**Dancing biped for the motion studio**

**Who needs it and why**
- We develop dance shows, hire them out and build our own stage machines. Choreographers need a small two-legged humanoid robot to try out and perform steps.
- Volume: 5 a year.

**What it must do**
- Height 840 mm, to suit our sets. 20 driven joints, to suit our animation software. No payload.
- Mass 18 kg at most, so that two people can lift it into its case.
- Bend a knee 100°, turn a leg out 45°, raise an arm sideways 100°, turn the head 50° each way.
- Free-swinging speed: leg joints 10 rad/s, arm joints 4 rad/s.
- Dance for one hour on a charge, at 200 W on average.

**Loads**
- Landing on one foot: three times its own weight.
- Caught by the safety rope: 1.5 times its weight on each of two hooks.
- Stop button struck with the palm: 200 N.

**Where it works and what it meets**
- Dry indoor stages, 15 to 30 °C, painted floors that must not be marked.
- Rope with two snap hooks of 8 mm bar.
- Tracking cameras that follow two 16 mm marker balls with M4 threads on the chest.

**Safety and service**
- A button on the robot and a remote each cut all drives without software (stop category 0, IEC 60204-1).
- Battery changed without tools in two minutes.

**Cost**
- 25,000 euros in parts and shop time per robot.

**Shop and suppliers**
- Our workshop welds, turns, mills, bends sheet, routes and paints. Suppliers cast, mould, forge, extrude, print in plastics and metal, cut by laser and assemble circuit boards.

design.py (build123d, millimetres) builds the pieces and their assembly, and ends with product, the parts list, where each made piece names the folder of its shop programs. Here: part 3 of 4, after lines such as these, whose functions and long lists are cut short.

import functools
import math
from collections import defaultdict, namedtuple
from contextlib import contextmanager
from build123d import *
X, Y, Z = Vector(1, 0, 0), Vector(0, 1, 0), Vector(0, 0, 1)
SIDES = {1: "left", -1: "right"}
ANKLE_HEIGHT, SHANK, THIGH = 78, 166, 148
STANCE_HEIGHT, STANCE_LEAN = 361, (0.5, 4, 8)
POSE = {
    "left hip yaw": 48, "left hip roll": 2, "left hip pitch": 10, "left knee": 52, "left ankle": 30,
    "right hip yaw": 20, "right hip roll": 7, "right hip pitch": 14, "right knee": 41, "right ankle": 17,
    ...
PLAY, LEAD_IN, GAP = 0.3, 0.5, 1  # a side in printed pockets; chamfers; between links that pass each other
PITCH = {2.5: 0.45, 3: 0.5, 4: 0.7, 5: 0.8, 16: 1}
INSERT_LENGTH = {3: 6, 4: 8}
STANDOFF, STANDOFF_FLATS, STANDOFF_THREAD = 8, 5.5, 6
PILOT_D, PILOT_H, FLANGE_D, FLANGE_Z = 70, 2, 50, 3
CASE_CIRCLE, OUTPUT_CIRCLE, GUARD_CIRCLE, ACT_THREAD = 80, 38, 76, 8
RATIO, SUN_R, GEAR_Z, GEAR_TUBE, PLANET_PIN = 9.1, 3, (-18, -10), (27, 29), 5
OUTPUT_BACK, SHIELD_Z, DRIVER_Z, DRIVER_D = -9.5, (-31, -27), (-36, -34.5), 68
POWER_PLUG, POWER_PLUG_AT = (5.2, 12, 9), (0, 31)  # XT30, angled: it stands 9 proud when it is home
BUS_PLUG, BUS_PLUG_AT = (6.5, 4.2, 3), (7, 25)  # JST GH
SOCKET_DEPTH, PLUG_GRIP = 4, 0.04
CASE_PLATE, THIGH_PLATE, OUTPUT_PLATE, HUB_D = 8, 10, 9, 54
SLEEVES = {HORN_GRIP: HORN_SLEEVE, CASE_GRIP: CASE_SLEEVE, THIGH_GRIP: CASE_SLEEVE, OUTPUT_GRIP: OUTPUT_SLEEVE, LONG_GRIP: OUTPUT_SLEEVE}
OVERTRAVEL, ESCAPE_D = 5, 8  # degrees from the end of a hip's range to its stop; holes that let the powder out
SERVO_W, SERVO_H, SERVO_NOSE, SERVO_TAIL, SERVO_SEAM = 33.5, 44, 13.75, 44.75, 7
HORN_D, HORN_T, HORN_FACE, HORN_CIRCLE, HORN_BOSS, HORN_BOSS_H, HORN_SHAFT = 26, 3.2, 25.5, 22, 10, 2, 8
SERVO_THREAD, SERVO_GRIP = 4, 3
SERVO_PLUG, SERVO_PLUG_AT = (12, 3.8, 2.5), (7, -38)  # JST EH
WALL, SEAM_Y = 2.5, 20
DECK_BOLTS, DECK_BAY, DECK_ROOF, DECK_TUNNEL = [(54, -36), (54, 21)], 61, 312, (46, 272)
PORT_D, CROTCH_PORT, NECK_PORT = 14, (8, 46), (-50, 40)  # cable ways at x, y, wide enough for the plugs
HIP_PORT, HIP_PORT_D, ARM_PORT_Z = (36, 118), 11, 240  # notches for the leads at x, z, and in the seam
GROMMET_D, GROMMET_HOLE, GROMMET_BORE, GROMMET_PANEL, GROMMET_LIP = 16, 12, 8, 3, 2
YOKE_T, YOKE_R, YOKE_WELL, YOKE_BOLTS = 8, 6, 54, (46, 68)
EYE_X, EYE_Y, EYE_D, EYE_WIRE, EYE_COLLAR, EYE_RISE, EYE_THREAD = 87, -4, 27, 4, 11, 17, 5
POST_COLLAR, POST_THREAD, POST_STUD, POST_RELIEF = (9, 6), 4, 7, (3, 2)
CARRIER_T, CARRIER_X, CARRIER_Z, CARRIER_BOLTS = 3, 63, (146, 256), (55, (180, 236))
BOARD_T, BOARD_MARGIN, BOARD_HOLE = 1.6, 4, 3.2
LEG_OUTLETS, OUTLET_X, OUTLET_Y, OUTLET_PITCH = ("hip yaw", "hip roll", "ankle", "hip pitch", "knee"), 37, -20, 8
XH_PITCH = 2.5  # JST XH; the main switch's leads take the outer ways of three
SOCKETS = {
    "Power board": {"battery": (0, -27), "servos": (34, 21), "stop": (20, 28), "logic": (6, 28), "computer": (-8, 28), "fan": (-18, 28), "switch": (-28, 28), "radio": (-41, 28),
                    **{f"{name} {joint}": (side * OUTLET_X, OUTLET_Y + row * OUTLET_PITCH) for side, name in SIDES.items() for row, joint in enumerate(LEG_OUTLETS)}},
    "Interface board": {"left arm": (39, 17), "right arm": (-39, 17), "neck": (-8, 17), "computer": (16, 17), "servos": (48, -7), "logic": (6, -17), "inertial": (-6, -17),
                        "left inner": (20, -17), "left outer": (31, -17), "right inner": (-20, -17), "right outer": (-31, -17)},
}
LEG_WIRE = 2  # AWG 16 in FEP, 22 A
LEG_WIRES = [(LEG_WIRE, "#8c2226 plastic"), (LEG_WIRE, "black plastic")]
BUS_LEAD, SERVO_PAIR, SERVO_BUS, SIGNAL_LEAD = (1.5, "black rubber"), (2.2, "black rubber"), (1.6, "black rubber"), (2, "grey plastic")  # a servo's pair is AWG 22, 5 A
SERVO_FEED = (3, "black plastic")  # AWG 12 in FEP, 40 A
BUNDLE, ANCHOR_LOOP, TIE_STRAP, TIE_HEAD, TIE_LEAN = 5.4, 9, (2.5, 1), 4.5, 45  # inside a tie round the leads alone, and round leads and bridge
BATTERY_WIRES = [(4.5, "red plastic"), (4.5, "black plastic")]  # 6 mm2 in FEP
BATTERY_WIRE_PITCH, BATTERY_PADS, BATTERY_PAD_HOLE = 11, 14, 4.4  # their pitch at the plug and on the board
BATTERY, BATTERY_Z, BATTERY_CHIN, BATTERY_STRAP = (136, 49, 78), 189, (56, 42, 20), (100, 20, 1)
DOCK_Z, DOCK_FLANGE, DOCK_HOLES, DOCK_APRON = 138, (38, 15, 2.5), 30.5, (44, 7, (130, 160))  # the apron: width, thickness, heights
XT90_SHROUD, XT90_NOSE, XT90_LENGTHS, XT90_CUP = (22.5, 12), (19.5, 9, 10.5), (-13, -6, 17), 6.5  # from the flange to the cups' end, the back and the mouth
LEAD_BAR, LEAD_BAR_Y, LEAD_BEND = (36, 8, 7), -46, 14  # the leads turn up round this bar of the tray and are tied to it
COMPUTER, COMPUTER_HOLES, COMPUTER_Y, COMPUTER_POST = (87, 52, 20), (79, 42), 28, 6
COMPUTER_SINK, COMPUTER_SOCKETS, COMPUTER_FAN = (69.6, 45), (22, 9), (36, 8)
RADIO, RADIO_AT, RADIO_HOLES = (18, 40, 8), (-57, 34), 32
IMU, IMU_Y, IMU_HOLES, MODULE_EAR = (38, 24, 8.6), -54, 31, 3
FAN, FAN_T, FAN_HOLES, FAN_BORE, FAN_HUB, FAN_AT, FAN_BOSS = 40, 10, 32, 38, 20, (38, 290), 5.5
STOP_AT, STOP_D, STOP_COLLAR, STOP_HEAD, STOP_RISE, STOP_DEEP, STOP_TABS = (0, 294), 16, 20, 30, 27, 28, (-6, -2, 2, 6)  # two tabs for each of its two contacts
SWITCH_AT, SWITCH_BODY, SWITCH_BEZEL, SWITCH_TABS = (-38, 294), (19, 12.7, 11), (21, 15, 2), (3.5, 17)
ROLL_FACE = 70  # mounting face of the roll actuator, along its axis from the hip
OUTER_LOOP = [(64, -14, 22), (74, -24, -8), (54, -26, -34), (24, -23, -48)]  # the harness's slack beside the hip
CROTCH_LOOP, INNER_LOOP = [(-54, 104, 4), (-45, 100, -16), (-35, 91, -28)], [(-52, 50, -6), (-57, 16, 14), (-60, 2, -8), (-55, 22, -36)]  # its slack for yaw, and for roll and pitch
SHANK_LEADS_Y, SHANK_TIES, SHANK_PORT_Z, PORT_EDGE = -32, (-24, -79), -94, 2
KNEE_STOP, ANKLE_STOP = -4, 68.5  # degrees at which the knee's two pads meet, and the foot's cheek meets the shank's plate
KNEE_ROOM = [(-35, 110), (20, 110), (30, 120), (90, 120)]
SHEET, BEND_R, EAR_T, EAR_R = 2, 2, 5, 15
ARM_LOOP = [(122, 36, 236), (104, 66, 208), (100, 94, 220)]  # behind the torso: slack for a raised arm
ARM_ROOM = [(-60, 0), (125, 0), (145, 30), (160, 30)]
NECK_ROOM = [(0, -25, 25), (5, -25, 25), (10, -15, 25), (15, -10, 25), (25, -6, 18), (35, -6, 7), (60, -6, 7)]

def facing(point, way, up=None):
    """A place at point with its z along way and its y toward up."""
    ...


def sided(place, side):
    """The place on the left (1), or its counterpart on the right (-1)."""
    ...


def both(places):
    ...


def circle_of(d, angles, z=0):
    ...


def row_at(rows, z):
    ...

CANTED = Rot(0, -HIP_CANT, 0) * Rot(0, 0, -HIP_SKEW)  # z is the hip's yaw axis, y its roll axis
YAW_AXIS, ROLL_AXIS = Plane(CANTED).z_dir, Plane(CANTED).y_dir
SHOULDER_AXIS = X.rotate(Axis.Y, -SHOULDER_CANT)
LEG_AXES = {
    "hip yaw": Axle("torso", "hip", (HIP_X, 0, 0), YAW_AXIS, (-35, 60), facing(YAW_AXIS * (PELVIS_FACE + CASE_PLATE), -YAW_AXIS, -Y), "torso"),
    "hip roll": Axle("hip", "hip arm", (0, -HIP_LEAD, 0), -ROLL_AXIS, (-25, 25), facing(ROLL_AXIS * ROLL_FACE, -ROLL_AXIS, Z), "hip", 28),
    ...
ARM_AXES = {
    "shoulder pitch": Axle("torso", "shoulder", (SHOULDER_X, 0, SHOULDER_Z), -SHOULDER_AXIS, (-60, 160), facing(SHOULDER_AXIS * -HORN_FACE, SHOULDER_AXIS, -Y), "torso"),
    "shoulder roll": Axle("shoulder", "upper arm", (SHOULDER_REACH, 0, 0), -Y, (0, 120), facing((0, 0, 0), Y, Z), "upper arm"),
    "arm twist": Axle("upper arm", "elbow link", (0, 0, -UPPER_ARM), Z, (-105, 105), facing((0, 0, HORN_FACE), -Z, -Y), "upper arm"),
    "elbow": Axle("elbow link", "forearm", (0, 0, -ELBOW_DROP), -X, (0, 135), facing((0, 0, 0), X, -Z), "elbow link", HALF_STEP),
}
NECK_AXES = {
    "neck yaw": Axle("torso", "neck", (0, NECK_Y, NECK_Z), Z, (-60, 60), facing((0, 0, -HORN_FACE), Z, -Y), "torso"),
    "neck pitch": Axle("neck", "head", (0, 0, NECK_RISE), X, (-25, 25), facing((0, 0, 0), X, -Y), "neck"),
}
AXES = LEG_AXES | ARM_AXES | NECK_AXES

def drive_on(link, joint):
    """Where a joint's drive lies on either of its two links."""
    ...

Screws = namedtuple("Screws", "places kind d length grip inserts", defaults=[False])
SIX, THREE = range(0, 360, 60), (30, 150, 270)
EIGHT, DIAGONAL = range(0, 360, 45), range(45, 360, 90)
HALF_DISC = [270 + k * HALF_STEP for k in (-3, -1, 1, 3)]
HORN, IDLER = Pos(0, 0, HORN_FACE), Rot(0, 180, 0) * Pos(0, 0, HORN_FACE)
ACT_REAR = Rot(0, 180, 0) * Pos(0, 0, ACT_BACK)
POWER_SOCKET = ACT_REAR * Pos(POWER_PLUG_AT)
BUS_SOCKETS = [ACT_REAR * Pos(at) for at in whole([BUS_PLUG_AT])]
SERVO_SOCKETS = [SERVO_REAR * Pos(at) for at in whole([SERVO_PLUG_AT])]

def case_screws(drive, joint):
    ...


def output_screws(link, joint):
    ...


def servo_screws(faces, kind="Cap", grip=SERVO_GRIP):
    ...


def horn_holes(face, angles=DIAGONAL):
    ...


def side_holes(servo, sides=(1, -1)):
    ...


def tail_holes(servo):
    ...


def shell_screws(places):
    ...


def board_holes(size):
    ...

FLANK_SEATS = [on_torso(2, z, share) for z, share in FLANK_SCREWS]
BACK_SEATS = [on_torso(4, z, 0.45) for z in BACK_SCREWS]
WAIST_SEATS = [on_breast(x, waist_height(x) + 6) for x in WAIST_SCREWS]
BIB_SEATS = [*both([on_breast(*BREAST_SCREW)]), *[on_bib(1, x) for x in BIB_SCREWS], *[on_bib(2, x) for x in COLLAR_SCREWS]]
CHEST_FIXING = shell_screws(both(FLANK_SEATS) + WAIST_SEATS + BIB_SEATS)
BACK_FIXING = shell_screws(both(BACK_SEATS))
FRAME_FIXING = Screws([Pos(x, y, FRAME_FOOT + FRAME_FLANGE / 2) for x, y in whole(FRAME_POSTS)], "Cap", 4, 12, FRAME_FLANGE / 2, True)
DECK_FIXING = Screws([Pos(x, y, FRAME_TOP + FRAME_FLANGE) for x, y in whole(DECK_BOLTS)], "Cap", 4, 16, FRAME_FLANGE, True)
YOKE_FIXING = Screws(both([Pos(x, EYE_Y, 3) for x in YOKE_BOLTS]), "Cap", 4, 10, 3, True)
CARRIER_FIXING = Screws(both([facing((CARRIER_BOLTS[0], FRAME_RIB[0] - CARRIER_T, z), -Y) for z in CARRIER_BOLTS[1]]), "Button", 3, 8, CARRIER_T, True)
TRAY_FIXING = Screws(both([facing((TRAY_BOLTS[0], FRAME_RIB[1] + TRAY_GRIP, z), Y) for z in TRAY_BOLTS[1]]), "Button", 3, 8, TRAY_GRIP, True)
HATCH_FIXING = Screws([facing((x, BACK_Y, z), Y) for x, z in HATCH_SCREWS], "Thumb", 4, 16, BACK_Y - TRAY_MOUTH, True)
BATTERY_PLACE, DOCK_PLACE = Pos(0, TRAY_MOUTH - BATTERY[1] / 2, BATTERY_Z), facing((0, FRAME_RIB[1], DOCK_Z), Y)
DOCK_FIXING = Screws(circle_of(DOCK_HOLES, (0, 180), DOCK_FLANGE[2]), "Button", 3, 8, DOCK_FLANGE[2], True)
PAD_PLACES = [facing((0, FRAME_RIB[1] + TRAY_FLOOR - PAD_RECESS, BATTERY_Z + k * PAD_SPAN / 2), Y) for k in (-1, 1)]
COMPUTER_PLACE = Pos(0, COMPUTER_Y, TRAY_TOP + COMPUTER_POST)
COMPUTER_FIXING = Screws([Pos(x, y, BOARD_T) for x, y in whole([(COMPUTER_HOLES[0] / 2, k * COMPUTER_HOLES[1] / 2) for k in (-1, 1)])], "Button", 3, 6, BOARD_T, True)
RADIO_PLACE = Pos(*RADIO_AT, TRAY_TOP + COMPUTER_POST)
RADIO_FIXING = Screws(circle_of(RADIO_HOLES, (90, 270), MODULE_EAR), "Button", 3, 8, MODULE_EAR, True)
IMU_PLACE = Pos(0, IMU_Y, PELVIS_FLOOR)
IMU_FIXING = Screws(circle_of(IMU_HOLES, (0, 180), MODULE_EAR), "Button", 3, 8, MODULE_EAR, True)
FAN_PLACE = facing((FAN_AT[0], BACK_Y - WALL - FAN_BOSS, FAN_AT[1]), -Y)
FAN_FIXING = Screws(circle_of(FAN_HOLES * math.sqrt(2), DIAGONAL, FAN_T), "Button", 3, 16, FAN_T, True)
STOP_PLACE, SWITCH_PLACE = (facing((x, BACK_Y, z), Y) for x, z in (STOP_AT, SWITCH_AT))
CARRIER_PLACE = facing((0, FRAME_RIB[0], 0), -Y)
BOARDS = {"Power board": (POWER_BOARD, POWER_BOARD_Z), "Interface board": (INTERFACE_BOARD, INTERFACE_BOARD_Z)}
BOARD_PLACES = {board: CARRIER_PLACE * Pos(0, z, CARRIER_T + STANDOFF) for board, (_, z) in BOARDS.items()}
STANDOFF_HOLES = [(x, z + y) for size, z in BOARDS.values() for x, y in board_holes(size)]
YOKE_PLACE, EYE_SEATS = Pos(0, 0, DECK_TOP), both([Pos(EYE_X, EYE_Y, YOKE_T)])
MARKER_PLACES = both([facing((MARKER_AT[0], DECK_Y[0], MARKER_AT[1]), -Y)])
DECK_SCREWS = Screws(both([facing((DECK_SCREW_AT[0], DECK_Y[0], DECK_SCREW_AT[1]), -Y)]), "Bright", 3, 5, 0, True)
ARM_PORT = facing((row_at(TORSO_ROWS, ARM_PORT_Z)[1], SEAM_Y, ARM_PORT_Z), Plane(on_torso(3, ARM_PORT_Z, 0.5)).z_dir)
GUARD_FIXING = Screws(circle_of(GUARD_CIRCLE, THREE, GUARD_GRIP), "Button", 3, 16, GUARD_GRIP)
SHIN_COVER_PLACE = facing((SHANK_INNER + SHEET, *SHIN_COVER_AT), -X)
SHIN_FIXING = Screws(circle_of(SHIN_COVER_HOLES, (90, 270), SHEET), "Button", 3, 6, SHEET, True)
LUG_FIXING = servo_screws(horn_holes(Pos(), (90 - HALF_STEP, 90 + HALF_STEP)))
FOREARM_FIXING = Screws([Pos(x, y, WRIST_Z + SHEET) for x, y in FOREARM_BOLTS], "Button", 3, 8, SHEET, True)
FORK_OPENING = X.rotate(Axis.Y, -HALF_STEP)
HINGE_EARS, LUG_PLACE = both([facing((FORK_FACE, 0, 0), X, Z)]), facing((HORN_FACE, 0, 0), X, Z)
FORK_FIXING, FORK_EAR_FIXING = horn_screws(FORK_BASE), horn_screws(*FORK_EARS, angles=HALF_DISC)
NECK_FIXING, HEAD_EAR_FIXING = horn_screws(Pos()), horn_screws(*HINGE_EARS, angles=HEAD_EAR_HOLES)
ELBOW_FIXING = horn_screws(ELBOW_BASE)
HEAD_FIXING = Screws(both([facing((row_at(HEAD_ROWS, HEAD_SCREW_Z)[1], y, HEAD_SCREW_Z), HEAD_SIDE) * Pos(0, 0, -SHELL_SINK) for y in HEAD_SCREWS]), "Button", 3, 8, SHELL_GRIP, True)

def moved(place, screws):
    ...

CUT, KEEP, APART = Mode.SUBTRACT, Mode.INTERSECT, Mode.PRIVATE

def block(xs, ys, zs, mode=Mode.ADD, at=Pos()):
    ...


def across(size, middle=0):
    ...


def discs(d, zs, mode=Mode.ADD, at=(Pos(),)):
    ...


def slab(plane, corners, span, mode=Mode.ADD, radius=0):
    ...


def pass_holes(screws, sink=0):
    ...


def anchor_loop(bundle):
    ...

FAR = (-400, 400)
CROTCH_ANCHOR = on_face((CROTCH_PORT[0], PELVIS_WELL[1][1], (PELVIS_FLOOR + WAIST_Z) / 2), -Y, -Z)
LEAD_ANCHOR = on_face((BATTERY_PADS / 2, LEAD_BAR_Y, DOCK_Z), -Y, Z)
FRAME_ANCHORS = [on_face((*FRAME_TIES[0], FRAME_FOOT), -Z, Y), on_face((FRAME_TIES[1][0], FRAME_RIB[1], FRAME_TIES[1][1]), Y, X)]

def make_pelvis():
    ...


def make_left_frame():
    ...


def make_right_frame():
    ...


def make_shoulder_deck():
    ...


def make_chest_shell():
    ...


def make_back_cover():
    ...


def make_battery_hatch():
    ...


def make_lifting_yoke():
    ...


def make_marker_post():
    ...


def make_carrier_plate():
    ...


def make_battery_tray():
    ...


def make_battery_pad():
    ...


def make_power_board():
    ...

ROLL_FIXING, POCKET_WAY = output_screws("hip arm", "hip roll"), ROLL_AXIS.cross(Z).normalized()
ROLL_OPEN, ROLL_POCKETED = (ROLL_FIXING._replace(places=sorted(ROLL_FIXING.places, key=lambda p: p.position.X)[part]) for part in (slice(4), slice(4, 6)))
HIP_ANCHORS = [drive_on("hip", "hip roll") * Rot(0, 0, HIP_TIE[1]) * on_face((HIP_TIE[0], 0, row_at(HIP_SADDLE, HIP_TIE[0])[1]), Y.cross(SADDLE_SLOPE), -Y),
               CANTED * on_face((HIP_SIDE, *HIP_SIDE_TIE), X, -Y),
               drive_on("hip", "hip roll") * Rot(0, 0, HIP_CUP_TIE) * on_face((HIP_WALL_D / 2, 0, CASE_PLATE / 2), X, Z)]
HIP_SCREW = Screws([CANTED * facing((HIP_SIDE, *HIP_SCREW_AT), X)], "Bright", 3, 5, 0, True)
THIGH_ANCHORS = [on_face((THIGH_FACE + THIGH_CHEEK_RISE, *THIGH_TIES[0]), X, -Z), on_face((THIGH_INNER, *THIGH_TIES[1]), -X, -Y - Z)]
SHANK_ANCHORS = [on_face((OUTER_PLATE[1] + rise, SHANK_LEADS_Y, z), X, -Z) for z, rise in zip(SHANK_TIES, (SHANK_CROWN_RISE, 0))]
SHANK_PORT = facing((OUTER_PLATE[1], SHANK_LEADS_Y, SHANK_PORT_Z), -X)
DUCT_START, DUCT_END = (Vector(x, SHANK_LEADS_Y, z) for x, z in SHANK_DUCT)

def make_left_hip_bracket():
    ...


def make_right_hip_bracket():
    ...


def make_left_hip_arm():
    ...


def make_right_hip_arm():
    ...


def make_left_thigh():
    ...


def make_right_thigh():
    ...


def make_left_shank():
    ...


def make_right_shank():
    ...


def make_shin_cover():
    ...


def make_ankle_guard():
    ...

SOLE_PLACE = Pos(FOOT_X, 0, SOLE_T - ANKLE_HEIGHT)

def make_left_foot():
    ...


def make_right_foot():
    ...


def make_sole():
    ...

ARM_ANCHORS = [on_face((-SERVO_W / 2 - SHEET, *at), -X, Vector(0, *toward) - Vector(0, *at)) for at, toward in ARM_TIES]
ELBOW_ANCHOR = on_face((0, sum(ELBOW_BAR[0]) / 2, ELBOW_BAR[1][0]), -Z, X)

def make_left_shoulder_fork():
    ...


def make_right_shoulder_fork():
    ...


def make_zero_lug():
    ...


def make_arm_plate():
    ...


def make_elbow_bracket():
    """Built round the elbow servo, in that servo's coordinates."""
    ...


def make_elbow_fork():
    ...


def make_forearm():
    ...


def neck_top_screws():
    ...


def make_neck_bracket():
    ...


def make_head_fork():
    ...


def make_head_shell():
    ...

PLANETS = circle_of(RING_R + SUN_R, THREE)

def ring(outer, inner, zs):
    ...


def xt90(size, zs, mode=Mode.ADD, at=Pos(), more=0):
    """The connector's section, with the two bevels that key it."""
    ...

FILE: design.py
def make_battery():
    (_, depth, height), (length, width, thickness) = BATTERY, BATTERY_STRAP
    socket, floor = BATTERY_PLACE.inverse() * DOCK_PLACE, XT90_LENGTHS[2] + LEAD_IN
    with BuildPart() as battery:
        Box(*BATTERY)
        fillet(battery.edges().filter_by(Axis.Y), 2.5)
        block(across(BATTERY_CHIN[0]), (-depth / 2, BATTERY_CHIN[1] - depth / 2), (-height / 2 - BATTERY_CHIN[2], 0))
        xt90(XT90_SHROUD, (0, floor), CUT, socket, GAP)
        xt90(XT90_NOSE, (floor - XT90_NOSE[2], floor), at=socket)
        block(across(length), (0, depth / 2 + 2 * thickness), across(width))  # the strap that pulls it out
        block(across(length - width), (depth / 2, depth / 2 + thickness), across(width), CUT)
    return battery.part


def make_battery_plug():
    cups, back, mouth = XT90_LENGTHS
    with BuildPart() as plug:
        with BuildSketch():
            RectangleRounded(*DOCK_FLANGE[:2], 3)
        extrude(amount=DOCK_FLANGE[2])
        xt90(XT90_SHROUD, (back, mouth))
        xt90(XT90_NOSE, (mouth - XT90_NOSE[2], mouth), CUT, more=-PLUG_GRIP)
        chamfer(plug.faces().sort_by(Axis.Z)[-1].inner_wires()[0].edges(), LEAD_IN)
        discs(XT90_CUP, (cups, back), at=circle_of(BATTERY_WIRE_PITCH, (0, 180)))
        pass_holes(DOCK_FIXING)
    return plug.part

def make_computer():  # carrier board, module, heat sink with its fan, and sockets
    with BuildPart() as computer:
        block(across(COMPUTER[0]), across(COMPUTER[1]), (0, BOARD_T))
        block(*map(across, COMPUTER_SINK), (BOARD_T, COMPUTER[2]))
        with Locations((0, 0, COMPUTER[2])):
            with GridLocations(6, 0, 10, 1):
                Box(3.5, COMPUTER[1], COMPUTER[2], mode=CUT)
        fan, well = COMPUTER_FAN[0], (COMPUTER[2] - COMPUTER_FAN[1], COMPUTER[2])
        discs(fan + 2 * GAP, (well[1] - 3, well[1]))
        discs(fan, well, CUT)
        discs(FAN_HUB, well)
        for bar in circle_of(FAN_HUB, EIGHT, COMPUTER[2]):  # guard
            block((-GAP, (fan - FAN_HUB + GAP) / 2), across(1.5), (-GAP, 0), at=bar)
        block(across(COMPUTER[0]), across(COMPUTER_SOCKETS[0]), (BOARD_T, COMPUTER_SOCKETS[1]))
        pass_holes(COMPUTER_FIXING)
    return computer.part


def eared_module(size, screws):
    with BuildPart() as module:
        block(across(size[0]), across(size[1]), (0, size[2]))
        fillet(module.edges().filter_by(Axis.Z), 2)
        for place in screws.places:
            block((-4, 10), FAR, (0, size[2]), CUT, place)
        pass_holes(screws)
    return module.part


def make_inertial_unit():
    return eared_module(IMU, IMU_FIXING)


def make_radio():
    return eared_module(RADIO, RADIO_FIXING)


def make_fan():
    with BuildPart() as fan:
        with BuildSketch():
            RectangleRounded(FAN, FAN, 3)
            Circle(FAN_BORE / 2, mode=CUT)
        extrude(amount=FAN_T)
        discs(FAN_HUB, (0, FAN_T - 0.5))
        for strut in circle_of((FAN_HUB + FAN_BORE) / 2, THREE):
            block(across((FAN_BORE - FAN_HUB) / 2 + 1), across(3), (0, 1.5), at=strut)
        for blade in circle_of((FAN_HUB + FAN_BORE) / 2 - 3, [k * 360 / 7 for k in range(7)], 5.8):
            block(across(8.5), across(9), across(0.8), at=blade * Rot(38, 0, 0))
        pass_holes(FAN_FIXING)
    return fan.part


def make_stop_button():
    with BuildPart() as button:
        discs(STOP_HEAD, (STOP_RISE - 14, STOP_RISE))
        fillet(button.edges().group_by(Axis.Z)[-1], 7)
        discs(STOP_D - 3, (0, STOP_RISE - 14))
        discs(STOP_COLLAR, (0, 5))
        discs(STOP_D, (-STOP_DEEP + 6, 0))
        for x in STOP_TABS:
            block(across(0.5, x), across(2.8), (-STOP_DEEP, 0))
    return button.part


def make_stop_nut():
    return ring(STOP_COLLAR, STOP_D, (-WALL - 4, -WALL))


def make_main_switch():
    (width, height, depth), bezel = SWITCH_BODY, SWITCH_BEZEL
    with BuildPart() as switch:
        block(across(width), across(height), (-depth, 0))
        block(across(bezel[0]), across(bezel[1]), (0, bezel[2]))
        slab(Plane.XZ, [(-8.3, 2), (8.3, 2), (8.3, 5), (-8.3, 3)], across(10))
        for x in (-SWITCH_TABS[0], SWITCH_TABS[0]):
            block(across(0.8, x), across(4.8), (-SWITCH_TABS[1], 0))
    return switch.part


# ---------------------------------------------------------------- the links in their pose, and the record of what goes where

CENTRAL = ("torso", "neck", "head", *NECK_AXES)
places, bodies, joins, joints, stops, couples, drives, steps = defaultdict(list), {"torso": []}, [], [], [], [], [], [[]]


def named(name, side):
    return name if name in CENTRAL else f"{SIDES[side]} {name}"


def turning_way(axle, side):
    return Vector(axle.way.X, side * axle.way.Y, side * axle.way.Z)


@functools.cache
def frame_of(link, side):
    if link == "torso":
        return Pos(0, 0, STANCE_HEIGHT) * Rot(0, 0, STANCE_LEAN[2]) * Rot(*STANCE_LEAN[:2], 0)
    joint, axle = next((joint, axle) for joint, axle in AXES.items() if axle.child == link)
    return frame_of(axle.parent, side) * sided(Pos(axle.at), side) * Location((0, 0, 0), turning_way(axle, side), POSE[named(joint, side)])


class Link:
    """Places pieces on one link. Places and directions are given for the left side, and mirrored for the right."""

    def __init__(self, link, side=1):
        self.link, self.side, self.name, self.frame = link, side, named(link, side), frame_of(link, side)

    def point(self, point):
        return (self.frame * sided(Pos(point), self.side)).position

    def way(self, way):
        return self.point(way) - self.frame.position

    def local(self, place):
        return sided(self.frame.inverse() * place, self.side)

    def drive(self, joint):
        return drive_on(self.link, joint)

    def copy(self, piece, place=Pos(), body=None):
        places[piece].append(self.frame * sided(place, self.side))
        name = f"{piece}-{len(places[piece])}"
        bodies.setdefault(body or self.name, []).append(name)
        return name

    def step(self, names, *moves):
        """A step of the order; moves lead from the place outward."""
        how = {"path": [self.way(move) for move in moves]} if moves[1:] else {"from": self.way(moves[0]).normalized(), "travel": moves[0].length} if moves else {}
        steps[-1].append({"put": names, **how})

    def put(self, piece, place=Pos(), *moves):
        name = self.copy(piece, place)
        self.step([name], *moves)
        return name

    def handed(self, piece, *moves):
        return self.put(f"{SIDES[self.side].capitalize()} {piece}", Pos(), *moves)

    def several(self, piece, seats, travel):
        """Copies that each come down their own z; those that come the same way share a step."""
        names, by_way = [self.copy(piece, seat) for seat in seats], defaultdict(list)
        for name, seat in zip(names, seats):
            by_way[tuple(round(v, 6) for v in Plane(seat).z_dir)].append(name)
        for way, some in by_way.items():
            self.step(some, Vector(way) * travel)
        return names

    def inserts(self, host, *patterns):
        for screws in patterns:
            for name in self.several(f"Insert M{screws.d}", [p * Pos(0, 0, -screws.grip) for p in screws.places], 12):
                joins.append([name, host, "press"])

    def sleeves(self, host, *patterns):
        for screws in patterns:
            for name in self.several(f"Compression sleeve {screws.grip}", screws.places, screws.length + 8):
                joins.append([name, host, "press"])

    def ties(self, host, bundles):
        names = [self.copy("Anchor tie", anchor_loop(bundle) * Rot(0, 0, TIE_LEAN)) for bundle in bundles]
        steps[-1].append({"put": names, "in_place": "tied"})
        joins.extend([name, host, "tie"] for name in names)

    def screws(self, *patterns, travel=0):
        for screws in patterns:
            self.several(f"{screws.kind} screw M{screws.d}x{screws.length}", screws.places, travel or screws.length + 8)

    def plugs(self, piece, host, seats):
        for name in self.several(piece, seats, SOCKET_DEPTH + 1):
            joins.append([name, host, "press"])

    @contextmanager
    def aside(self, group, *moves):
        """What is put within is built on the bench first."""
        steps.append([])
        yield
        built, group = steps.pop(), f"{self.name} {group}"
        steps[-1].append({"group": group, "steps": built})
        self.step(["@" + group], *moves)


def hinge(joint, side, case, output, rating):
    """Lists a driven joint; its range is counted from the pose."""
    axle, name = AXES[joint], named(joint, side)
    child = Link(axle.child, side)
    entry = {"name": name, "type": "hinge", "on": named(axle.parent, side), "moves": child.name, "at": child.point(axle.drive.position), "axis": child.way(axle.way) * side}
    joints.append({**entry, "range": [end - POSE[name] for end in axle.span]})
    drives.append({"joint": name, "by": [case, output], **rating, "brake": False})
    return entry


def two_links(joint, side):
    axle = AXES[joint]
    return Link(axle.case_on, side), Link(axle.child if axle.case_on == axle.parent else axle.parent, side)


LEG_RATING = {"rated": 11, "peak": 34, "speed": round(math.degrees(20))}
SERVO_RATING = {"rated": 1.4, "peak": 4.8, "speed": round(math.degrees(6.3))}


def fit_actuator(joint, side, travel=60):
    fixed, driven = two_links(joint, side)
    case, out, rotor_body = fixed.drive(joint), driven.drive(joint), named(joint, side) + " rotor"
    parts = {part: fixed.copy("Actuator " + part, case) for part in ("housing", "outer race", "ring gear", "stator", "shield", "driver", "cover")}
    parts |= {part: driven.copy("Actuator " + part, out) for part in ("output", "inner race")}
    parts["rotor"] = fixed.copy("Actuator rotor", case, rotor_body)
    planets = [driven.copy("Actuator planet", out * place) for place in PLANETS]
    bearings = [fixed.copy("Actuator rotor bearing", case * Pos(0, 0, SHIELD_Z[0])), driven.copy("Actuator rotor bearing", out * Pos(0, 0, OUTPUT_BACK))]
    fixed.step([*parts.values(), *planets, *bearings], Plane(case).z_dir * -travel)
    fixed.screws(case_screws(case, joint))
    fixed.plugs("Power plug", parts["cover"], [case * POWER_SOCKET])
    fixed.plugs("Bus plug", parts["cover"], [case * socket for socket in BUS_SOCKETS])
    entry = hinge(joint, side, parts["stator"], parts["rotor"], LEG_RATING)
    joints.append({**entry, "name": rotor_body, "on": fixed.name, "moves": rotor_body})
    couples.append({"follows": rotor_body, "drive": entry["name"], "ratio": RATIO if fixed.name == entry["on"] else -RATIO, "between": [parts["rotor"], planets[0]], "unit": True})


def fit_servo(joint, side, *moves, idler=False, plugs=2):
    fixed, driven = two_links(joint, side)
    out = driven.drive(joint)
    parts = [fixed.copy("Servo case", fixed.drive(joint)), driven.copy("Servo horn", out * HORN)]
    if idler:
        parts.append(driven.copy("Servo idler", out * IDLER))
    fixed.step(parts, *moves)
    fixed.plugs("Servo plug", parts[0], [fixed.drive(joint) * socket for socket in SERVO_SOCKETS[:plugs]])
    hinge(joint, side, *parts[:2], SERVO_RATING)


# ---------------------------------------------------------------- the order of assembly

def left_of(screws):
    return screws._replace(places=[p for p in screws.places if p.position.X > 0])


def build_torso():
    torso = Link("torso")
    pelvis = torso.put("Pelvis")
    torso.inserts(pelvis, FRAME_FIXING, shell_screws(WAIST_SEATS), moved(IMU_PLACE, IMU_FIXING))
    for side in SIDES:
        Link("torso", side).sleeves(pelvis, case_screws(torso.drive("hip yaw"), "hip yaw"))
        fit_actuator("hip yaw", side, 120)
    torso.put("Inertial unit", IMU_PLACE, Z * 60)
    torso.screws(moved(IMU_PLACE, IMU_FIXING))
    for side in SIDES:
        half = Link("torso", side)
        with half.aside(SIDES[side] + " frame", Z * 40):
            half.inserts(half.handed("frame"), shell_screws(FLANK_SEATS + BACK_SEATS), *map(left_of, (DECK_FIXING, CARRIER_FIXING, TRAY_FIXING)))
    torso.screws(FRAME_FIXING)
    torso.put("Carrier plate", CARRIER_PLACE, Y * -100)
    torso.screws(CARRIER_FIXING)
    torso.several("Standoff", [CARRIER_PLACE * Pos(x, z, CARRIER_T) for x, z in STANDOFF_HOLES], 20)
    for board, (size, _) in BOARDS.items():
        torso.put(board, BOARD_PLACES[board], Y * -100)
        torso.screws(Screws([BOARD_PLACES[board] * Pos(x, y, BOARD_T) for x, y in board_holes(size)], "Button", 3, 6, BOARD_T), travel=80)
    with torso.aside("tray", Y * 100):
        modules = moved(COMPUTER_PLACE, COMPUTER_FIXING), moved(RADIO_PLACE, RADIO_FIXING)
        tray = torso.put("Battery tray")
        torso.inserts(tray, HATCH_FIXING, moved(DOCK_PLACE, DOCK_FIXING), *modules)
        joins.extend([pad, tray, "glue"] for pad in torso.several("Battery pad", PAD_PLACES, 60))
        torso.put("Computer", COMPUTER_PLACE, Z * 30)
        torso.put("Radio", RADIO_PLACE, Z * 30)
        torso.screws(*modules)
    torso.screws(TRAY_FIXING)
    torso.put("Battery plug", DOCK_PLACE, Y * 80)
    torso.screws(moved(DOCK_PLACE, DOCK_FIXING))
    for side in SIDES:
        Link("torso", side).ties(tray, [LEAD_ANCHOR])
    with torso.aside("deck", Z * 60):
        torso.inserts(torso.put("Shoulder deck"), shell_screws(BIB_SEATS), moved(YOKE_PLACE, YOKE_FIXING), Screws(MARKER_PLACES, "Post", POST_THREAD, POST_STUD, 0), DECK_SCREWS)
        torso.screws(DECK_SCREWS)
        for joint, side, way in (("neck yaw", 1, Z), ("shoulder pitch", 1, SHOULDER_AXIS), ("shoulder pitch", -1, SHOULDER_AXIS)):
            fit_servo(joint, side, way * 60)
            Link("torso", side).screws(servo_screws(tail_holes(torso.drive(joint))))
    torso.screws(DECK_FIXING)
    torso.put("Lifting yoke", YOKE_PLACE, Z * 30)
    torso.screws(moved(YOKE_PLACE, YOKE_FIXING))


def sleeved(link, piece, *patterns):
    """Puts a link, and presses the sleeves into its seats."""
    name = link.handed(piece)
    seats = [joint for joint, axle in LEG_AXES.items() if link.link in (axle.parent, axle.child)]
    link.sleeves(name, *patterns or [case_screws(link.drive(joint), joint) if AXES[joint].case_on == link.link else output_screws(link.link, joint) for joint in seats])
    return name


def build_leg(side):
    hip, arm, thigh, shank, foot = (Link(link, side) for link in ("hip", "hip arm", "thigh", "shank", "foot"))
    with hip.aside("unit", YAW_AXIS * -150):
        bracket = sleeved(hip, "hip bracket")
        hip.inserts(bracket, HIP_SCREW)
        hip.screws(HIP_SCREW)
        fit_actuator("hip roll", side)
    hip.screws(output_screws("hip", "hip yaw"))
    with arm.aside("unit", ROLL_AXIS * -130):
        crank = sleeved(arm, "hip arm", ROLL_OPEN, output_screws("hip arm", "hip pitch"))
        way_in = ROLL_AXIS * -(ROLL_FIXING.length + LEAD_IN), POCKET_WAY * HUB_D
        for seat in ROLL_POCKETED.places:
            joins.append([arm.put(f"Compression sleeve {ROLL_FIXING.grip}", seat, *way_in), crank, "press"])
            arm.put(f"Cap screw M4x{ROLL_FIXING.length}", seat, *way_in)
    for pair, travel in ((slice(2), 2 * ROLL_FACE), (slice(2, 4), 0)):  # the inner two come in along the whole arm
        arm.screws(ROLL_OPEN._replace(places=ROLL_OPEN.places[pair]), travel=travel)
    with thigh.aside("unit", X * -7.5, Vector(-2, -5, -5), (Y + Z) * -100):
        upper = sleeved(thigh, "thigh")
        fit_actuator("hip pitch", side)
        fit_actuator("knee", side)
    arm.screws(output_screws("hip arm", "hip pitch"))
    with shank.aside("unit", X * 70):
        lower = sleeved(shank, "shank")
        shank.inserts(lower, moved(SHIN_COVER_PLACE, SHIN_FIXING))
        shank.put("Shin cover", SHIN_COVER_PLACE, X * -20)
        shank.screws(moved(SHIN_COVER_PLACE, SHIN_FIXING))
        fit_actuator("ankle", side)
        rear = shank.drive("ankle") * ACT_REAR
        shank.put("Ankle guard", rear, X * -20)
        shank.screws(moved(rear, GUARD_FIXING))
    shank.screws(output_screws("shank", "knee"))
    with foot.aside("unit", X * 60):
        shoe = sleeved(foot, "foot")
        joins.append([shoe, foot.put("Sole", SOLE_PLACE, Z * -20), "glue"])
    foot.screws(output_screws("foot", "ankle"))
    hip.ties(bracket, HIP_ANCHORS)
    thigh.ties(upper, THIGH_ANCHORS)
    shank.ties(lower, SHANK_ANCHORS)
    for joint, ends, between in (("hip yaw", (0, 1), ["Pelvis-1", bracket]), ("hip roll", (0, 1), [bracket, crank]), ("hip pitch", [0], [crank, upper])):
        name = named(joint, side)
        stops.extend({"joint": name, "at": AXES[joint].span[end] + (-OVERTRAVEL, OVERTRAVEL)[end] - POSE[name], "between": between} for end in ends)
    for joint, angle, between in (("knee", KNEE_STOP, [upper, lower]), ("ankle", ANKLE_STOP, [lower, shoe])):
        stops.append({"joint": named(joint, side), "at": angle - POSE[named(joint, side)], "between": between})


def tie_loops(side):
    """Ties the leads together where they hang free: three times beside the hip, once under the crotch."""
    _, to_ankle, to_pitch = leg_bundles(side)
    for link, bundle, tied in ((Link("thigh", side), to_ankle, slice(3)), (Link("hip", side), to_pitch, slice(1, 2))):
        spots = [place for on, place in bundle[0] if on.name == link.name][tied]
        steps[-1].append({"put": [link.copy("Cable tie", spot * Pos(0, (LEG_WIRE - BUNDLE) / 2, TIE_STRAP[0] / 2)) for spot in spots], "in_place": "tied"})


def build_arm(side):
    shoulder, upper, elbow, forearm = (Link(link, side) for link in ("shoulder", "upper arm", "elbow link", "forearm"))
    with shoulder.aside("unit", SHOULDER_AXIS * 30):
        sleeved(shoulder, "shoulder fork", FORK_FIXING, FORK_EAR_FIXING)
    shoulder.screws(FORK_FIXING)
    plate = lambda k: facing((k * (SERVO_W + SHEET) / 2 - side * SHEET / 2, 0, 0), X * side)
    with upper.aside("unit", FORK_OPENING.rotate(Axis.Y, POSE[named("shoulder roll", side)]) * 60):
        inner = upper.put("Arm plate", plate(-1))
        fit_servo("shoulder roll", side, X * 40, idler=True)
        fit_servo("arm twist", side, X * 40)
        upper.put("Arm plate", plate(1), X * 20)
        upper.screws(servo_screws(side_holes(upper.drive("shoulder roll")) + side_holes(upper.drive("arm twist")), "Cap", SHEET))
    shoulder.screws(FORK_EAR_FIXING)
    with elbow.aside("unit", Z * -30):
        bracket = elbow.put("Elbow bracket", elbow.drive("elbow"))
        elbow.sleeves(bracket, moved(elbow.drive("elbow"), ELBOW_FIXING))
    elbow.screws(moved(elbow.drive("elbow"), ELBOW_FIXING))
    fit_servo("elbow", side, Z * -70, idler=True, plugs=1)
    elbow.screws(servo_screws(side_holes(elbow.drive("elbow")), "Button"))
    with forearm.aside("unit", Z * -60):
        forearm.inserts(forearm.put("Forearm"), FOREARM_FIXING)
        forearm.put("Elbow fork", Pos(), Z * 20)
        forearm.screws(FOREARM_FIXING)
    forearm.screws(*[servo_screws(horn_holes(ear, HALF_DISC), "Cap", SHEET) for ear in HINGE_EARS])
    forearm.put("Zero lug", LUG_PLACE, X * 20)
    forearm.screws(moved(LUG_PLACE, LUG_FIXING))
    upper.ties(inner, ARM_ANCHORS)
    elbow.ties(bracket, [elbow.drive("elbow") * ELBOW_ANCHOR])


def build_head():
    neck, head = Link("neck"), Link("head")
    with neck.aside("unit", Z * 30):
        neck.sleeves(neck.put("Neck bracket"), NECK_FIXING)
    neck.screws(NECK_FIXING)
    fit_servo("neck pitch", 1, Y * 80, idler=True, plugs=1)
    neck.screws(neck_top_screws())
    with head.aside("fork", Z * 60):
        fork = head.put("Head fork")
        head.inserts(fork, HEAD_FIXING)
        head.sleeves(fork, HEAD_EAR_FIXING)
    head.screws(HEAD_EAR_FIXING)
    head.put("Head shell", Pos(), Z * 60)
    head.screws(HEAD_FIXING)


def close_torso():
    torso = Link("torso")
    for side, name in SIDES.items():
        Link("torso", side).ties("Pelvis-1", [CROTCH_ANCHOR])
        Link("torso", side).ties(f"{name.capitalize()} frame-1", FRAME_ANCHORS)
    with torso.aside("back", Y * 120):
        cover = torso.put("Back cover")
        torso.inserts(cover, moved(FAN_PLACE, FAN_FIXING))
        torso.put("Fan", FAN_PLACE, Y * -40)
        torso.screws(moved(FAN_PLACE, FAN_FIXING))
        torso.put("Stop button", STOP_PLACE, Y * 40)
        torso.put("Stop button nut", STOP_PLACE, Y * -40)
        joins.append([torso.put("Main switch", SWITCH_PLACE, Y * 30), cover, "snap"])
    torso.screws(BACK_FIXING)
    joins.append([torso.put("Battery", BATTERY_PLACE, Y * 80), "Battery plug-1", "press"])
    torso.put("Battery hatch", Pos(), Y * 30)
    torso.screws(HATCH_FIXING)
    for port in both([ARM_PORT]):
        torso.put("Grommet", port, Y * -20)
    torso.put("Chest shell", Pos(), Y * -100)
    torso.screws(CHEST_FIXING)
    torso.several("Marker post", [p * Pos(0, 0, POST_COLLAR[1] / 2) for p in MARKER_PLACES], 30)
    torso.several("Marker ball", [p * Pos(0, 0, POST_COLLAR[1]) for p in MARKER_PLACES], 30)


def build_robot():
    build_torso()
    for side in SIDES:
        build_leg(side)
    close_torso()
    for side in SIDES:
        tie_loops(side)
        build_arm(side)
    build_head()
    Link("torso").several("Eye bolt", [YOKE_PLACE * seat for seat in EYE_SEATS], YOKE_T + 1)


# ---------------------------------------------------------------- the harness

def traced(*route):
    """Link, point and direction at each spot of (link, spot, spot, ...) groups; a spot that is a place gives its z as the direction."""
    spots = [(link, spot) for link, *group in route for spot in group]
    points = [link.point(spot.position if isinstance(spot, Location) else spot) for link, spot in spots]
    through = []
    for k, (link, spot) in enumerate(spots):
        chords = [(b - a).normalized() for a, b in zip(points[max(k - 1, 0):k + 1], points[max(k, 1):k + 2])]
        through.append((link, points[k], link.way(Plane(spot).z_dir) if isinstance(spot, Location) else sum(chords, Vector()).normalized()))
    return through


def cable(d, finish, *route):
    """A cable that starts and ends on places whose z is the way it leaves the plug."""
    through = [[link.name, point, way] for link, point, way in traced(*route)]
    through[-1][2] *= -1
    return {"d": d, "finish": finish, "through": through}


def strands(count, spread, *route):
    """The routes of leads that lie on a circle round one way."""
    side, routes = route[0][0].way(X), [[] for _ in range(count)]
    for link, point, way in traced(*route):
        side = (side - way * side.dot(way)).normalized()
        for k, strand in enumerate(routes):
            strand.append((link, link.local(facing(point, way, side)) * Rot(0, 0, 360 * k / count) * Pos(0, spread / 2)))
    return routes


def twin(d, finish, *route):
    return [cable(d, finish, *strand) for strand in strands(2, d, *route)]


def board_socket(board, name, side=1):
    return sided(BOARD_PLACES[board] * Pos(*SOCKETS[board][name], BOARD_T), side)


def on_hip(*points):
    return [(CANTED * Pos(point)).position for point in points]


def leg_bundles(side):
    """The strands of a leg's three bundles; between two anchors each has the slack for its joints' whole range."""
    torso, hip, thigh, shank = (Link(link, side) for link in ("torso", "hip", "thigh", "shank"))
    to_roll = [(torso, (46, -14, 131), FRAME_ANCHORS[0], (42, 44, 124), facing((HIP_PORT[0], 66, HIP_PORT[1]), Y), (32, 96, 114), (30, 108, 86)), (hip, *on_hip((-34, 80, 60)), HIP_ANCHORS[0])]
    to_ankle = [(hip, *on_hip((46, 70, 60), (61, 54, 60)), HIP_ANCHORS[1]), (thigh, *OUTER_LOOP, THIGH_ANCHORS[0], (17, -32, -112)),
                (shank, (23, -42, 8), SHANK_ANCHORS[0], facing((21.5, SHANK_LEADS_Y, -62), -Z), SHANK_ANCHORS[1],
                 SHANK_PORT * facing((0, PORT_EDGE, 0), Z - Y), SHANK_PORT * Pos(0, -GAP, OUTPUT_PLATE + GAP), facing((DUCT_START + DUCT_END) / 2, DUCT_END - DUCT_START), DUCT_END)]
    to_pitch = [(torso, (16, -22, 113), (9, 14, 113), (8, 39, 117), CROTCH_ANCHOR, facing((*CROTCH_PORT, 64), -Z), (6, 56, 32)),
                (hip, *CROTCH_LOOP, HIP_ANCHORS[2]), (thigh, *INNER_LOOP, THIGH_ANCHORS[1])]
    return [strands(count, BUNDLE - LEG_WIRE, *route) for count, route in ((5, to_roll), (3, to_ankle), (5, to_pitch))]


def leg_cables(side):
    torso, hip, thigh, shank = (Link(link, side) for link in ("torso", "hip", "thigh", "shank"))
    to_roll, to_ankle, to_pitch = leg_bundles(side)
    power = lambda link, joint: link.drive(joint) * POWER_SOCKET * facing((0, POWER_PLUG[1] / 2, POWER_PLUG[2] - 1.5 * LEG_WIRE), Y)
    bus = lambda link, joint, n: link.drive(joint) * BUS_SOCKETS[n] * facing((0, BUS_PLUG[1] / 2, BUS_PLUG[2] - 1), Y)
    talk = lambda chain: board_socket("Interface board", f"{SIDES[side]} {chain}", side)

    def supply(joint, start, run, *end):
        """An actuator's own pair: from its outlet down in front of the board, along its strands of the bundles, to its plug."""
        outlet, y = board_socket("Power board", f"{SIDES[side]} {joint}", side), -40 - 3 * LEG_OUTLETS.index(joint)
        heads = strands(2, LEG_WIRE, (torso, outlet, outlet * Pos(0, 0, 16), facing((OUTLET_X, y, outlet.position.Z - 14), -Z), *start))
        return [cable(*lead, *head, *middle, *tail) for lead, head, middle, tail in zip(LEG_WIRES, heads, run, strands(2, LEG_WIRE, *end))]

    return [
        *supply("hip yaw", [], ([], []), (torso, torso.drive("hip yaw") * POWER_SOCKET * Pos(0, 0, POWER_PLUG[2]))),
        *supply("hip roll", [(39, -34, 135)], to_roll[:2], (hip, *on_hip((10, 84, 58)), power(hip, "hip roll"))),
        *supply("ankle", [(39, -38, 133)], [a + b for a, b in zip(to_roll[2:4], to_ankle)], (shank, (-48, -25, -121), (-56, -8, -119), power(shank, "ankle"))),
        *supply("hip pitch", [(26, -46, 126)], to_pitch[:2], (thigh, (-52, 4, -66), (-58, -6, -66), (-59, -7, -54), power(thigh, "hip pitch"))),
        *supply("knee", [(26, -50, 123)], to_pitch[2:4], (thigh, (-50, 0, -76), power(thigh, "knee"))),
        cable(*BUS_LEAD, (torso, talk("outer"), (31, -44, 196), (31, -44, 150), (34, -37, 120), bus(torso, "hip yaw", 0))),
        cable(*BUS_LEAD, (torso, bus(torso, "hip yaw", 1), (49, -35, 124)), *to_roll[4], (hip, *on_hip((4, 86, 60), (16, 95, 50)), bus(hip, "hip roll", 0))),
        cable(*BUS_LEAD, (hip, bus(hip, "hip roll", 1), *on_hip((30, 88, 52))), *to_ankle[2], (shank, (-47, -26, -124), (-53, -12, -126), bus(shank, "ankle", 0))),
        cable(*BUS_LEAD, (torso, talk("inner"), (20, -44, 196), (20, -44, 130)), *to_pitch[4], (thigh, (-51, -2, -58), bus(thigh, "hip pitch", 1))),
        cable(*BUS_LEAD, (thigh, bus(thigh, "hip pitch", 0), (-57, 5, -THIGH / 2), bus(thigh, "knee", 1))),
    ]


def servo_plug(link, joint, n):
    return link.drive(joint) * SERVO_SOCKETS[n] * Pos(0, 0, SERVO_PLUG[2])


def arm_cables(side):
    """The leads are tied inside the grommet and on the arm plate; the loop between the two ties is long enough for a raised arm."""
    torso, upper, elbow = (Link(link, side) for link in ("torso", "upper arm", "elbow link"))
    socket, wire = board_socket("Interface board", f"{SIDES[side]} arm", side), SERVO_PAIR[0]
    outlet = lambda n: (torso, socket * Pos(5 * n - 10, 0), socket * Pos(5 * n - 10, 0, 10), socket * facing((4 * n - 9, 8, 18), Y), socket * facing((3 * n - 8, 16, 10), -Z))
    to_pitch = strands(2, wire, (torso, (35, 24, 266), (42, 39, 277), servo_plug(torso, "shoulder pitch", 1)))
    to_arm = strands(4, BUNDLE - wire, (torso, FRAME_ANCHORS[1], ARM_PORT * Pos(0, 0, -8), ARM_PORT * Pos(0, 0, GROMMET_LIP), *ARM_LOOP), (upper, (-27, 54, -74), ARM_ANCHORS[0]))
    to_roll = strands(2, wire, (upper, (-24, 12, -48), facing((-17, 2, -50), X), (-7, -14, -54), (-7, -35, -47), servo_plug(upper, "shoulder roll", 1)))
    to_twist = strands(2, wire, (upper, (6, 26, -55), servo_plug(upper, "arm twist", 1)))
    to_elbow = strands(2, wire, (upper, ARM_ANCHORS[1], (-36, 4, -74), (-44, 22, -96)),
                       (elbow, (-42, 30, -10), elbow.drive("elbow") * ELBOW_ANCHOR, (-42, -10, -21), (-43, 3, -14), servo_plug(elbow, "elbow", 0)))
    to_frame = lambda n: (torso, (34 + 2.5 * n, 8, 260), (56, 6 + 2.5 * n, 249))
    return [
        cable(*SERVO_BUS, outlet(0), *to_pitch[1]),
        cable(*SERVO_PAIR, outlet(1), *to_pitch[0]),
        cable(*SERVO_PAIR, outlet(2), to_frame(2), *to_arm[0], *to_roll[0]),
        cable(*SERVO_PAIR, outlet(3), to_frame(3), *to_arm[1], (upper, (-26, 13, -50), facing((-17, 2, -55), X), (-2, 10, -55)), *to_twist[0]),
        cable(*SERVO_PAIR, outlet(4), to_frame(4), *to_arm[2], *to_elbow[0]),
        cable(*SERVO_BUS, (torso, servo_plug(torso, "shoulder pitch", 0), (56, 43, 271), (58, 50, 258), (58, 32, 252), (64, 15, 249)), *to_arm[3], *to_roll[1]),
        cable(*SERVO_BUS, (upper, servo_plug(upper, "shoulder roll", 0), (7, -35, -47), (7, -22, -56)), *to_twist[1]),
        cable(*SERVO_BUS, (upper, servo_plug(upper, "arm twist", 0), (-16, 36, -50), (-26, 20, -44)), *to_elbow[1]),
    ]

def torso_cables():
    torso, neck = Link("torso"), Link("neck")
    power, interface = (functools.partial(board_socket, board) for board in BOARDS)
    computer = lambda x, y: COMPUTER_PLACE * Pos(x, y, COMPUTER_SOCKETS[1])
    over_boards = lambda x: [(x, -40, 216), (x, -42, 254), (x, -16, 267)]
    inlet, turn = power("battery") * Pos(BATTERY_PADS / 2, 0), LEAD_ANCHOR.position + Y * LEAD_BEND
    to_pack = [inlet, *[Pos(turn) * Rot(angle, 0, 0) * facing(Z * LEAD_BEND, -Y) for angle in range(0, 181, 45)], DOCK_PLACE * facing((-BATTERY_WIRE_PITCH / 2, 0, XT90_LENGTHS[0]), -Z)]
    to_neck = strands(3, 2.6, (torso, interface("neck"), (-8, -30, 258), (-5, -12, 266), (0, 2, 264)))
    to_head = strands(2, SERVO_PAIR[0], (torso, (-30, 38, 270), facing((*NECK_PORT, DECK_ROOF - 4), Z), (-58, 38, 334), (-76, 22, 336), (-68, 6, 341)), (neck, (-44, 36, 28), servo_plug(neck, "neck pitch", 0)))
    to_yaw = strands(2, SERVO_PAIR[0], (torso, (6, 14, 263), servo_plug(torso, "neck yaw", 0)))
    return [
        *[cable(*lead, (Link("torso", side), *to_pack)) for side, lead in zip(SIDES, BATTERY_WIRES)],
        *twin(*SERVO_FEED, (torso, power("servos"), (42, -48, 214), interface("servos"))),
        *twin(*SIGNAL_LEAD, (torso, power("logic"), (6, -28, 204), (6, -38, 212), (6, -28, 220), interface("logic"))),
        *twin(*SIGNAL_LEAD, (torso, power("computer"), *over_boards(-14), (-35, 7, 263), computer(-39, -6))),
        *twin(*SIGNAL_LEAD, (torso, power("fan"), (-14, -46, 220), *over_boards(10)[1:], (22, 20, 266), (12, 52, 266), FAN_PLACE * facing((-FAN / 2, -16, FAN_T / 2), -X))),
        *[cable(*SIGNAL_LEAD, (torso, Pos(k * XH_PITCH, 0, 0) * power("switch"), *over_boards(k - 22), (k - 34, 28, 267), (2 * k - 38, 40, 284), SWITCH_PLACE * facing((-k * SWITCH_TABS[0], 0, -SWITCH_TABS[1]), -Z))) for k in (1, -1)],
        *[cable(*SIGNAL_LEAD, (torso, Pos(k, 0, 0) * power("stop"), *over_boards(k + 20), (k + 18, 30, 269), STOP_PLACE * facing((-tab, -1.4, 2 - STOP_DEEP), -Y))) for k, tab in zip((-3, -1, 1, 3), STOP_TABS)],
        cable(*SIGNAL_LEAD, (torso, interface("computer"), (16, -30, 258), (24, -10, 263), (33, 10, 261), computer(39, 0))),
        *twin(*SIGNAL_LEAD, (torso, power("radio"), *over_boards(-27), (-41, 14, 266), (-42, 42, 262), (-52, 50, 256), RADIO_PLACE * Pos(0, 10, RADIO[2]))),
        cable(*SIGNAL_LEAD, (torso, interface("inertial"), (-6, -48, 200), (0, -60, 150), IMU_PLACE * Pos(0, 0, IMU[2]))),
        cable(*SERVO_PAIR, *to_neck[0], *to_yaw[0]),
        cable(*SERVO_BUS, *to_neck[1], *to_yaw[1]),
        cable(*SERVO_PAIR, *to_neck[2], (torso, (-16, 20, 263)), *to_head[1]),
        cable(*SERVO_BUS, (torso, servo_plug(torso, "neck yaw", 1), (-14, 29, 263)), *to_head[0]),
    ]


def harness():
    return torso_cables() + [lead for side in SIDES for lead in leg_cables(side) + arm_cables(side)]


# ---------------------------------------------------------------- the list of pieces

def tapped(d, depth, mouths, male=False):
    return [{"male": male, "d": d, "pitch": PITCH[d], "from": p.position, "to": (p * Pos(0, 0, -depth)).position} for p in mouths]


def piece_list():
    made = lambda name, material, finish, **more: {name: {"folder": name.lower().replace(" ", "_"), "material": material, "finish": finish, **more}}
    bought = lambda what, material, finish, grams, **more: {"bought": what, "material": material, "finish": finish, "grams": grams, **more}
    actuator = functools.partial(bought, "Unitree A1 joint actuator: brushless motor, 9.1:1 planetary reducer, encoder and driver, 24 V, 34 N m")
    servo = functools.partial(bought, "Dynamixel XH540-V150 servo with idler set: 152:1, 12-bit encoder, RS-485, 24 V 2.4 A")
    stop = functools.partial(bought, "emergency stop button 16 mm, short body, 30 mm head, twist release, 2 NC")
    slate, black, anodised = "#2b343c plastic", "#1a1e23 plastic", "black anodised"
    pieces = {}
    for name in ("Chest shell", "Back cover", "Battery hatch", "Shin cover", "Head shell", "Forearm", "Left shoulder fork", "Right shoulder fork", "Zero lug"):
        pieces |= made(name, "PA12", slate)
    for name in ("Pelvis", "Shoulder deck", "Battery tray", "Ankle guard", "Elbow bracket", "Neck bracket", "Head fork",
                 *[f"{side} {link}" for side in ("Left", "Right") for link in ("frame", "hip bracket", "hip arm", "thigh", "shank", "foot")]):
        pieces |= made(name, "PA12", black)
    for name in ("Arm plate", "Elbow fork"):
        pieces |= made(name, "aluminium 5052-H32", anodised)
    pieces |= made("Carrier plate", "aluminium 5052-H32", "aluminium", threads=tapped(3, CARRIER_T, [Pos(x, y, CARRIER_T) for x, y in STANDOFF_HOLES]))
    pieces |= made("Lifting yoke", "aluminium 6061-T6", anodised, threads=tapped(EYE_THREAD, YOKE_T, EYE_SEATS))
    pieces |= made("Marker post", "aluminium 6061-T6", anodised, threads=tapped(POST_THREAD, POST_STUD - POST_RELIEF[1], [Rot(turn, 0, 0) * Pos(0, 0, POST_COLLAR[1] / 2 + POST_STUD) for turn in (0, 180)], True))
    pieces |= made("Sole", "foam", "#25282c plastic") | made("Battery pad", "foam", "#25282c plastic")
    for name in BOARDS:
        pieces |= made(name, "FR4", "green")
    pieces |= {
        "Actuator housing": actuator("aluminium", anodised, 125, threads=tapped(4, ACT_THREAD, circle_of(CASE_CIRCLE, SIX))),
        "Actuator cover": actuator("aluminium", anodised, 45, threads=tapped(3, STANDOFF_THREAD, [ACT_REAR * p for p in circle_of(GUARD_CIRCLE, THREE)])),
        "Actuator output": actuator("aluminium", "aluminium", 62, threads=tapped(4, ACT_THREAD, circle_of(OUTPUT_CIRCLE, SIX, FLANGE_Z))),
        "Actuator outer race": actuator("bearing steel", "ground steel", 40),
        "Actuator inner race": actuator("bearing steel", "ground steel", 40),
        "Actuator ring gear": actuator("steel", "blackened steel", 25),
        "Actuator planet": actuator("steel", "steel", 14),
        "Actuator stator": actuator("laminated steel and copper", "copper", 115),
        "Actuator rotor": actuator("steel with neodymium magnets", "nickel", 72),
        "Actuator rotor bearing": actuator("bearing steel", "ground steel", 2),
        "Actuator shield": actuator("aluminium", "aluminium", 20),
        "Actuator driver": actuator("FR4", "green", 15),
        "Servo case": servo("aluminium", anodised, 157, threads=tapped(2.5, SERVO_THREAD, side_holes(Pos()) + tail_holes(Pos()))),
        "Servo horn": servo("aluminium", "aluminium", 8, threads=tapped(2.5, HORN_T, horn_holes(Pos(), EIGHT))),
        "Servo idler": servo("aluminium", "aluminium", 8, threads=tapped(2.5, HORN_T, horn_holes(Pos(), EIGHT))),
        "Power plug": bought("XT30 angled plug, 15 A, 30 A peak", "PA6", "#e6d24a plastic", 2),
        "Battery plug": bought("XT90E-M panel plug, 2 poles, 45 A, 90 A peak", "PA6", "#e6d24a plastic", 10),
        "Bus plug": bought("JST GH plug, 3 ways", "PA6", "white plastic", 0.3),
        "Servo plug": bought("JST EH plug, 4 ways, 3 A", "PA6", "white plastic", 0.4),
        "Cable tie": bought("cable tie 2.5 x 100", "PA6", "black plastic", 0.1),
        "Anchor tie": bought("cable tie 2.5 x 140", "PA6", "black plastic", 0.2),
        "Grommet": bought("rubber grommet for a 12 mm hole, 12 x 8, 3 mm panel", "rubber", "black rubber", 1),
        "Thumb screw M4x16": bought("knurled thumb screw M4 x 16, with collar, head 16 x 9.5", "stainless steel 303", "blackened steel", 9, threads=tapped(4, HATCH_FIXING.length, [Pos()], True)),
        "Battery": bought("lithium-ion battery pack 6S2P 21700, 21.6 V 10 Ah, 90 A peak, with protection board, fuse, thermistor, XT90 socket and pull strap", "lithium cells", "#27406b plastic", 1060),
        "Computer": bought("Jetson Orin NX computer on a compact carrier with its active heat sink and blower, 12 V 16 W", "aluminium and FR4", "dark grey paint", 170),
        "Inertial unit": bought("inertial measurement unit 3DM-CV7, 5 V 0.3 W", "aluminium", "aluminium", 8),
        "Radio": bought("radio receiver 868 MHz for the remote stop, with two fail-safe run relays and a start relay, 12 V 0.7 W", "ABS", "grey plastic", 12),
        "Fan": bought("axial fan 40 x 40 x 10, 12 V 1 W, 11 m3/h", "PBT", "black plastic", 15),
        "Stop button": stop("PA6", "red plastic", 16, threads=tapped(STOP_D, 9, [Pos(0, 0, -0.5)], True)),
        "Stop button nut": stop("PA6", "grey plastic", 1.5, threads=tapped(STOP_D, 4, [Pos(0, 0, -WALL)])),
        "Main switch": {"bought": "SWITCH rocker"},
        "Eye bolt": bought("eye bolt M5, stainless A2, 50 kg", "stainless steel 304", "chrome", 11, threads=tapped(EYE_THREAD, YOKE_T, [Pos()], True)),
        "Marker ball": bought("retroreflective motion-capture marker 16 mm, M4", "PA6", "#e4f0fa plastic", 2, threads=tapped(POST_THREAD, POST_STUD + 1, [Rot(180, 0, 0)])),
        "Standoff": bought("brass board spacer M3 x 8 with stud", "brass", "brass", 1.8,
                           threads=tapped(3, STANDOFF_THREAD, [Pos()], True) + tapped(3, STANDOFF_THREAD, [Pos(0, 0, STANDOFF)])),
    }
    pieces |= {f"Insert M{d}": {"bought": f"INSERT M{d}x{length}"} for d, length in INSERT_LENGTH.items()}
    pieces |= {f"Compression sleeve {length}": bought(f"headed knurled compression limiter for M{size.thread}, {size.hole} x {length}, head {size.flange}", "steel", "blackened steel", grams)
               for (length, size), grams in zip(SLEEVES.items(), (0.2, 1.5, 1.8, 1.8, 2.4))}
    standards = {"Cap": ("ISO4762", "blackened steel"), "Button": ("ISO7380", "blackened steel"), "Bright": ("ISO7380", "zinc steel")}
    return pieces | {name: {"bought": f"{standard} {name.split()[-1]}", "finish": finish} for kind, (standard, finish) in standards.items() for name in places if name.startswith(kind + " screw")}


def clear_look(yaw, pitch):
    """The neck's angles as the controller passes them to the servos."""
    _, up, down = row_at(NECK_ROOM, abs(yaw))
    return yaw, min(max(pitch, up), down)


def clear_step(yaw, roll, pitch, knee, ankle):
    """A leg's angles as the controller passes them to the actuators."""
    _, most = row_at(KNEE_ROOM, pitch)
    return yaw, roll, pitch, min(knee, most), ankle


def clear_reach(pitch, roll, twist, elbow):
    """An arm's angles as the controller passes them to the servos."""
    _, least = row_at(ARM_ROOM, pitch)
    return pitch, max(roll, least), twist, elbow


def dance_step(seconds, neck, **limbs):
    angles = dict(zip(NECK_AXES, clear_look(*neck)))
    for limb, values in limbs.items():
        side, kind = limb.split("_")
        axes, clear = (LEG_AXES, clear_step) if kind == "leg" else (ARM_AXES, clear_reach)
        angles |= {f"{side} {joint}": value for joint, value in zip(axes, clear(*values))}
    return {"move": {joint: angle - POSE[joint] for joint, angle in angles.items()}, "seconds": seconds}


def copies(name, piece):
    return [place * piece for place in places[name]]


if __name__ == "__main__":
    build_robot()
    assembly = Compound(children=[
        *copies("Chest shell", make_chest_shell()),  # Chest shell
        *copies("Back cover", make_back_cover()),  # Back cover
        *copies("Battery hatch", make_battery_hatch()),  # Battery hatch
        *copies("Shin cover", make_shin_cover()),  # Shin cover
        *copies("Head shell", make_head_shell()),  # Head shell
        *copies("Forearm", make_forearm()),  # Forearm
        *copies("Left shoulder fork", make_left_shoulder_fork()),  # Left shoulder fork
        *copies("Right shoulder fork", make_right_shoulder_fork()),  # Right shoulder fork
        *copies("Zero lug", make_zero_lug()),  # Zero lug
        *copies("Pelvis", make_pelvis()),  # Pelvis
        *copies("Shoulder deck", make_shoulder_deck()),  # Shoulder deck
        *copies("Battery tray", make_battery_tray()),  # Battery tray
        *copies("Ankle guard", make_ankle_guard()),  # Ankle guard
        *copies("Elbow bracket", make_elbow_bracket()),  # Elbow bracket
        *copies("Neck bracket", make_neck_bracket()),  # Neck bracket
        *copies("Head fork", make_head_fork()),  # Head fork
        *copies("Left frame", make_left_frame()),  # Left frame
        *copies("Left hip bracket", make_left_hip_bracket()),  # Left hip bracket
        *copies("Left hip arm", make_left_hip_arm()),  # Left hip arm
        *copies("Left thigh", make_left_thigh()),  # Left thigh
        *copies("Left shank", make_left_shank()),  # Left shank
        *copies("Left foot", make_left_foot()),  # Left foot
        *copies("Right frame", make_right_frame()),  # Right frame
        *copies("Right hip bracket", make_right_hip_bracket()),  # Right hip bracket
        *copies("Right hip arm", make_right_hip_arm()),  # Right hip arm
        *copies("Right thigh", make_right_thigh()),  # Right thigh
        *copies("Right shank", make_right_shank()),  # Right shank
        *copies("Right foot", make_right_foot()),  # Right foot
        *copies("Arm plate", make_arm_plate()),  # Arm plate
        *copies("Elbow fork", make_elbow_fork()),  # Elbow fork
        *copies("Carrier plate", make_carrier_plate()),  # Carrier plate
        *copies("Lifting yoke", make_lifting_yoke()),  # Lifting yoke
        *copies("Marker post", make_marker_post()),  # Marker post
        *copies("Sole", make_sole()),  # Sole
        *copies("Battery pad", make_battery_pad()),  # Battery pad
        *copies("Power board", make_power_board()),  # Power board
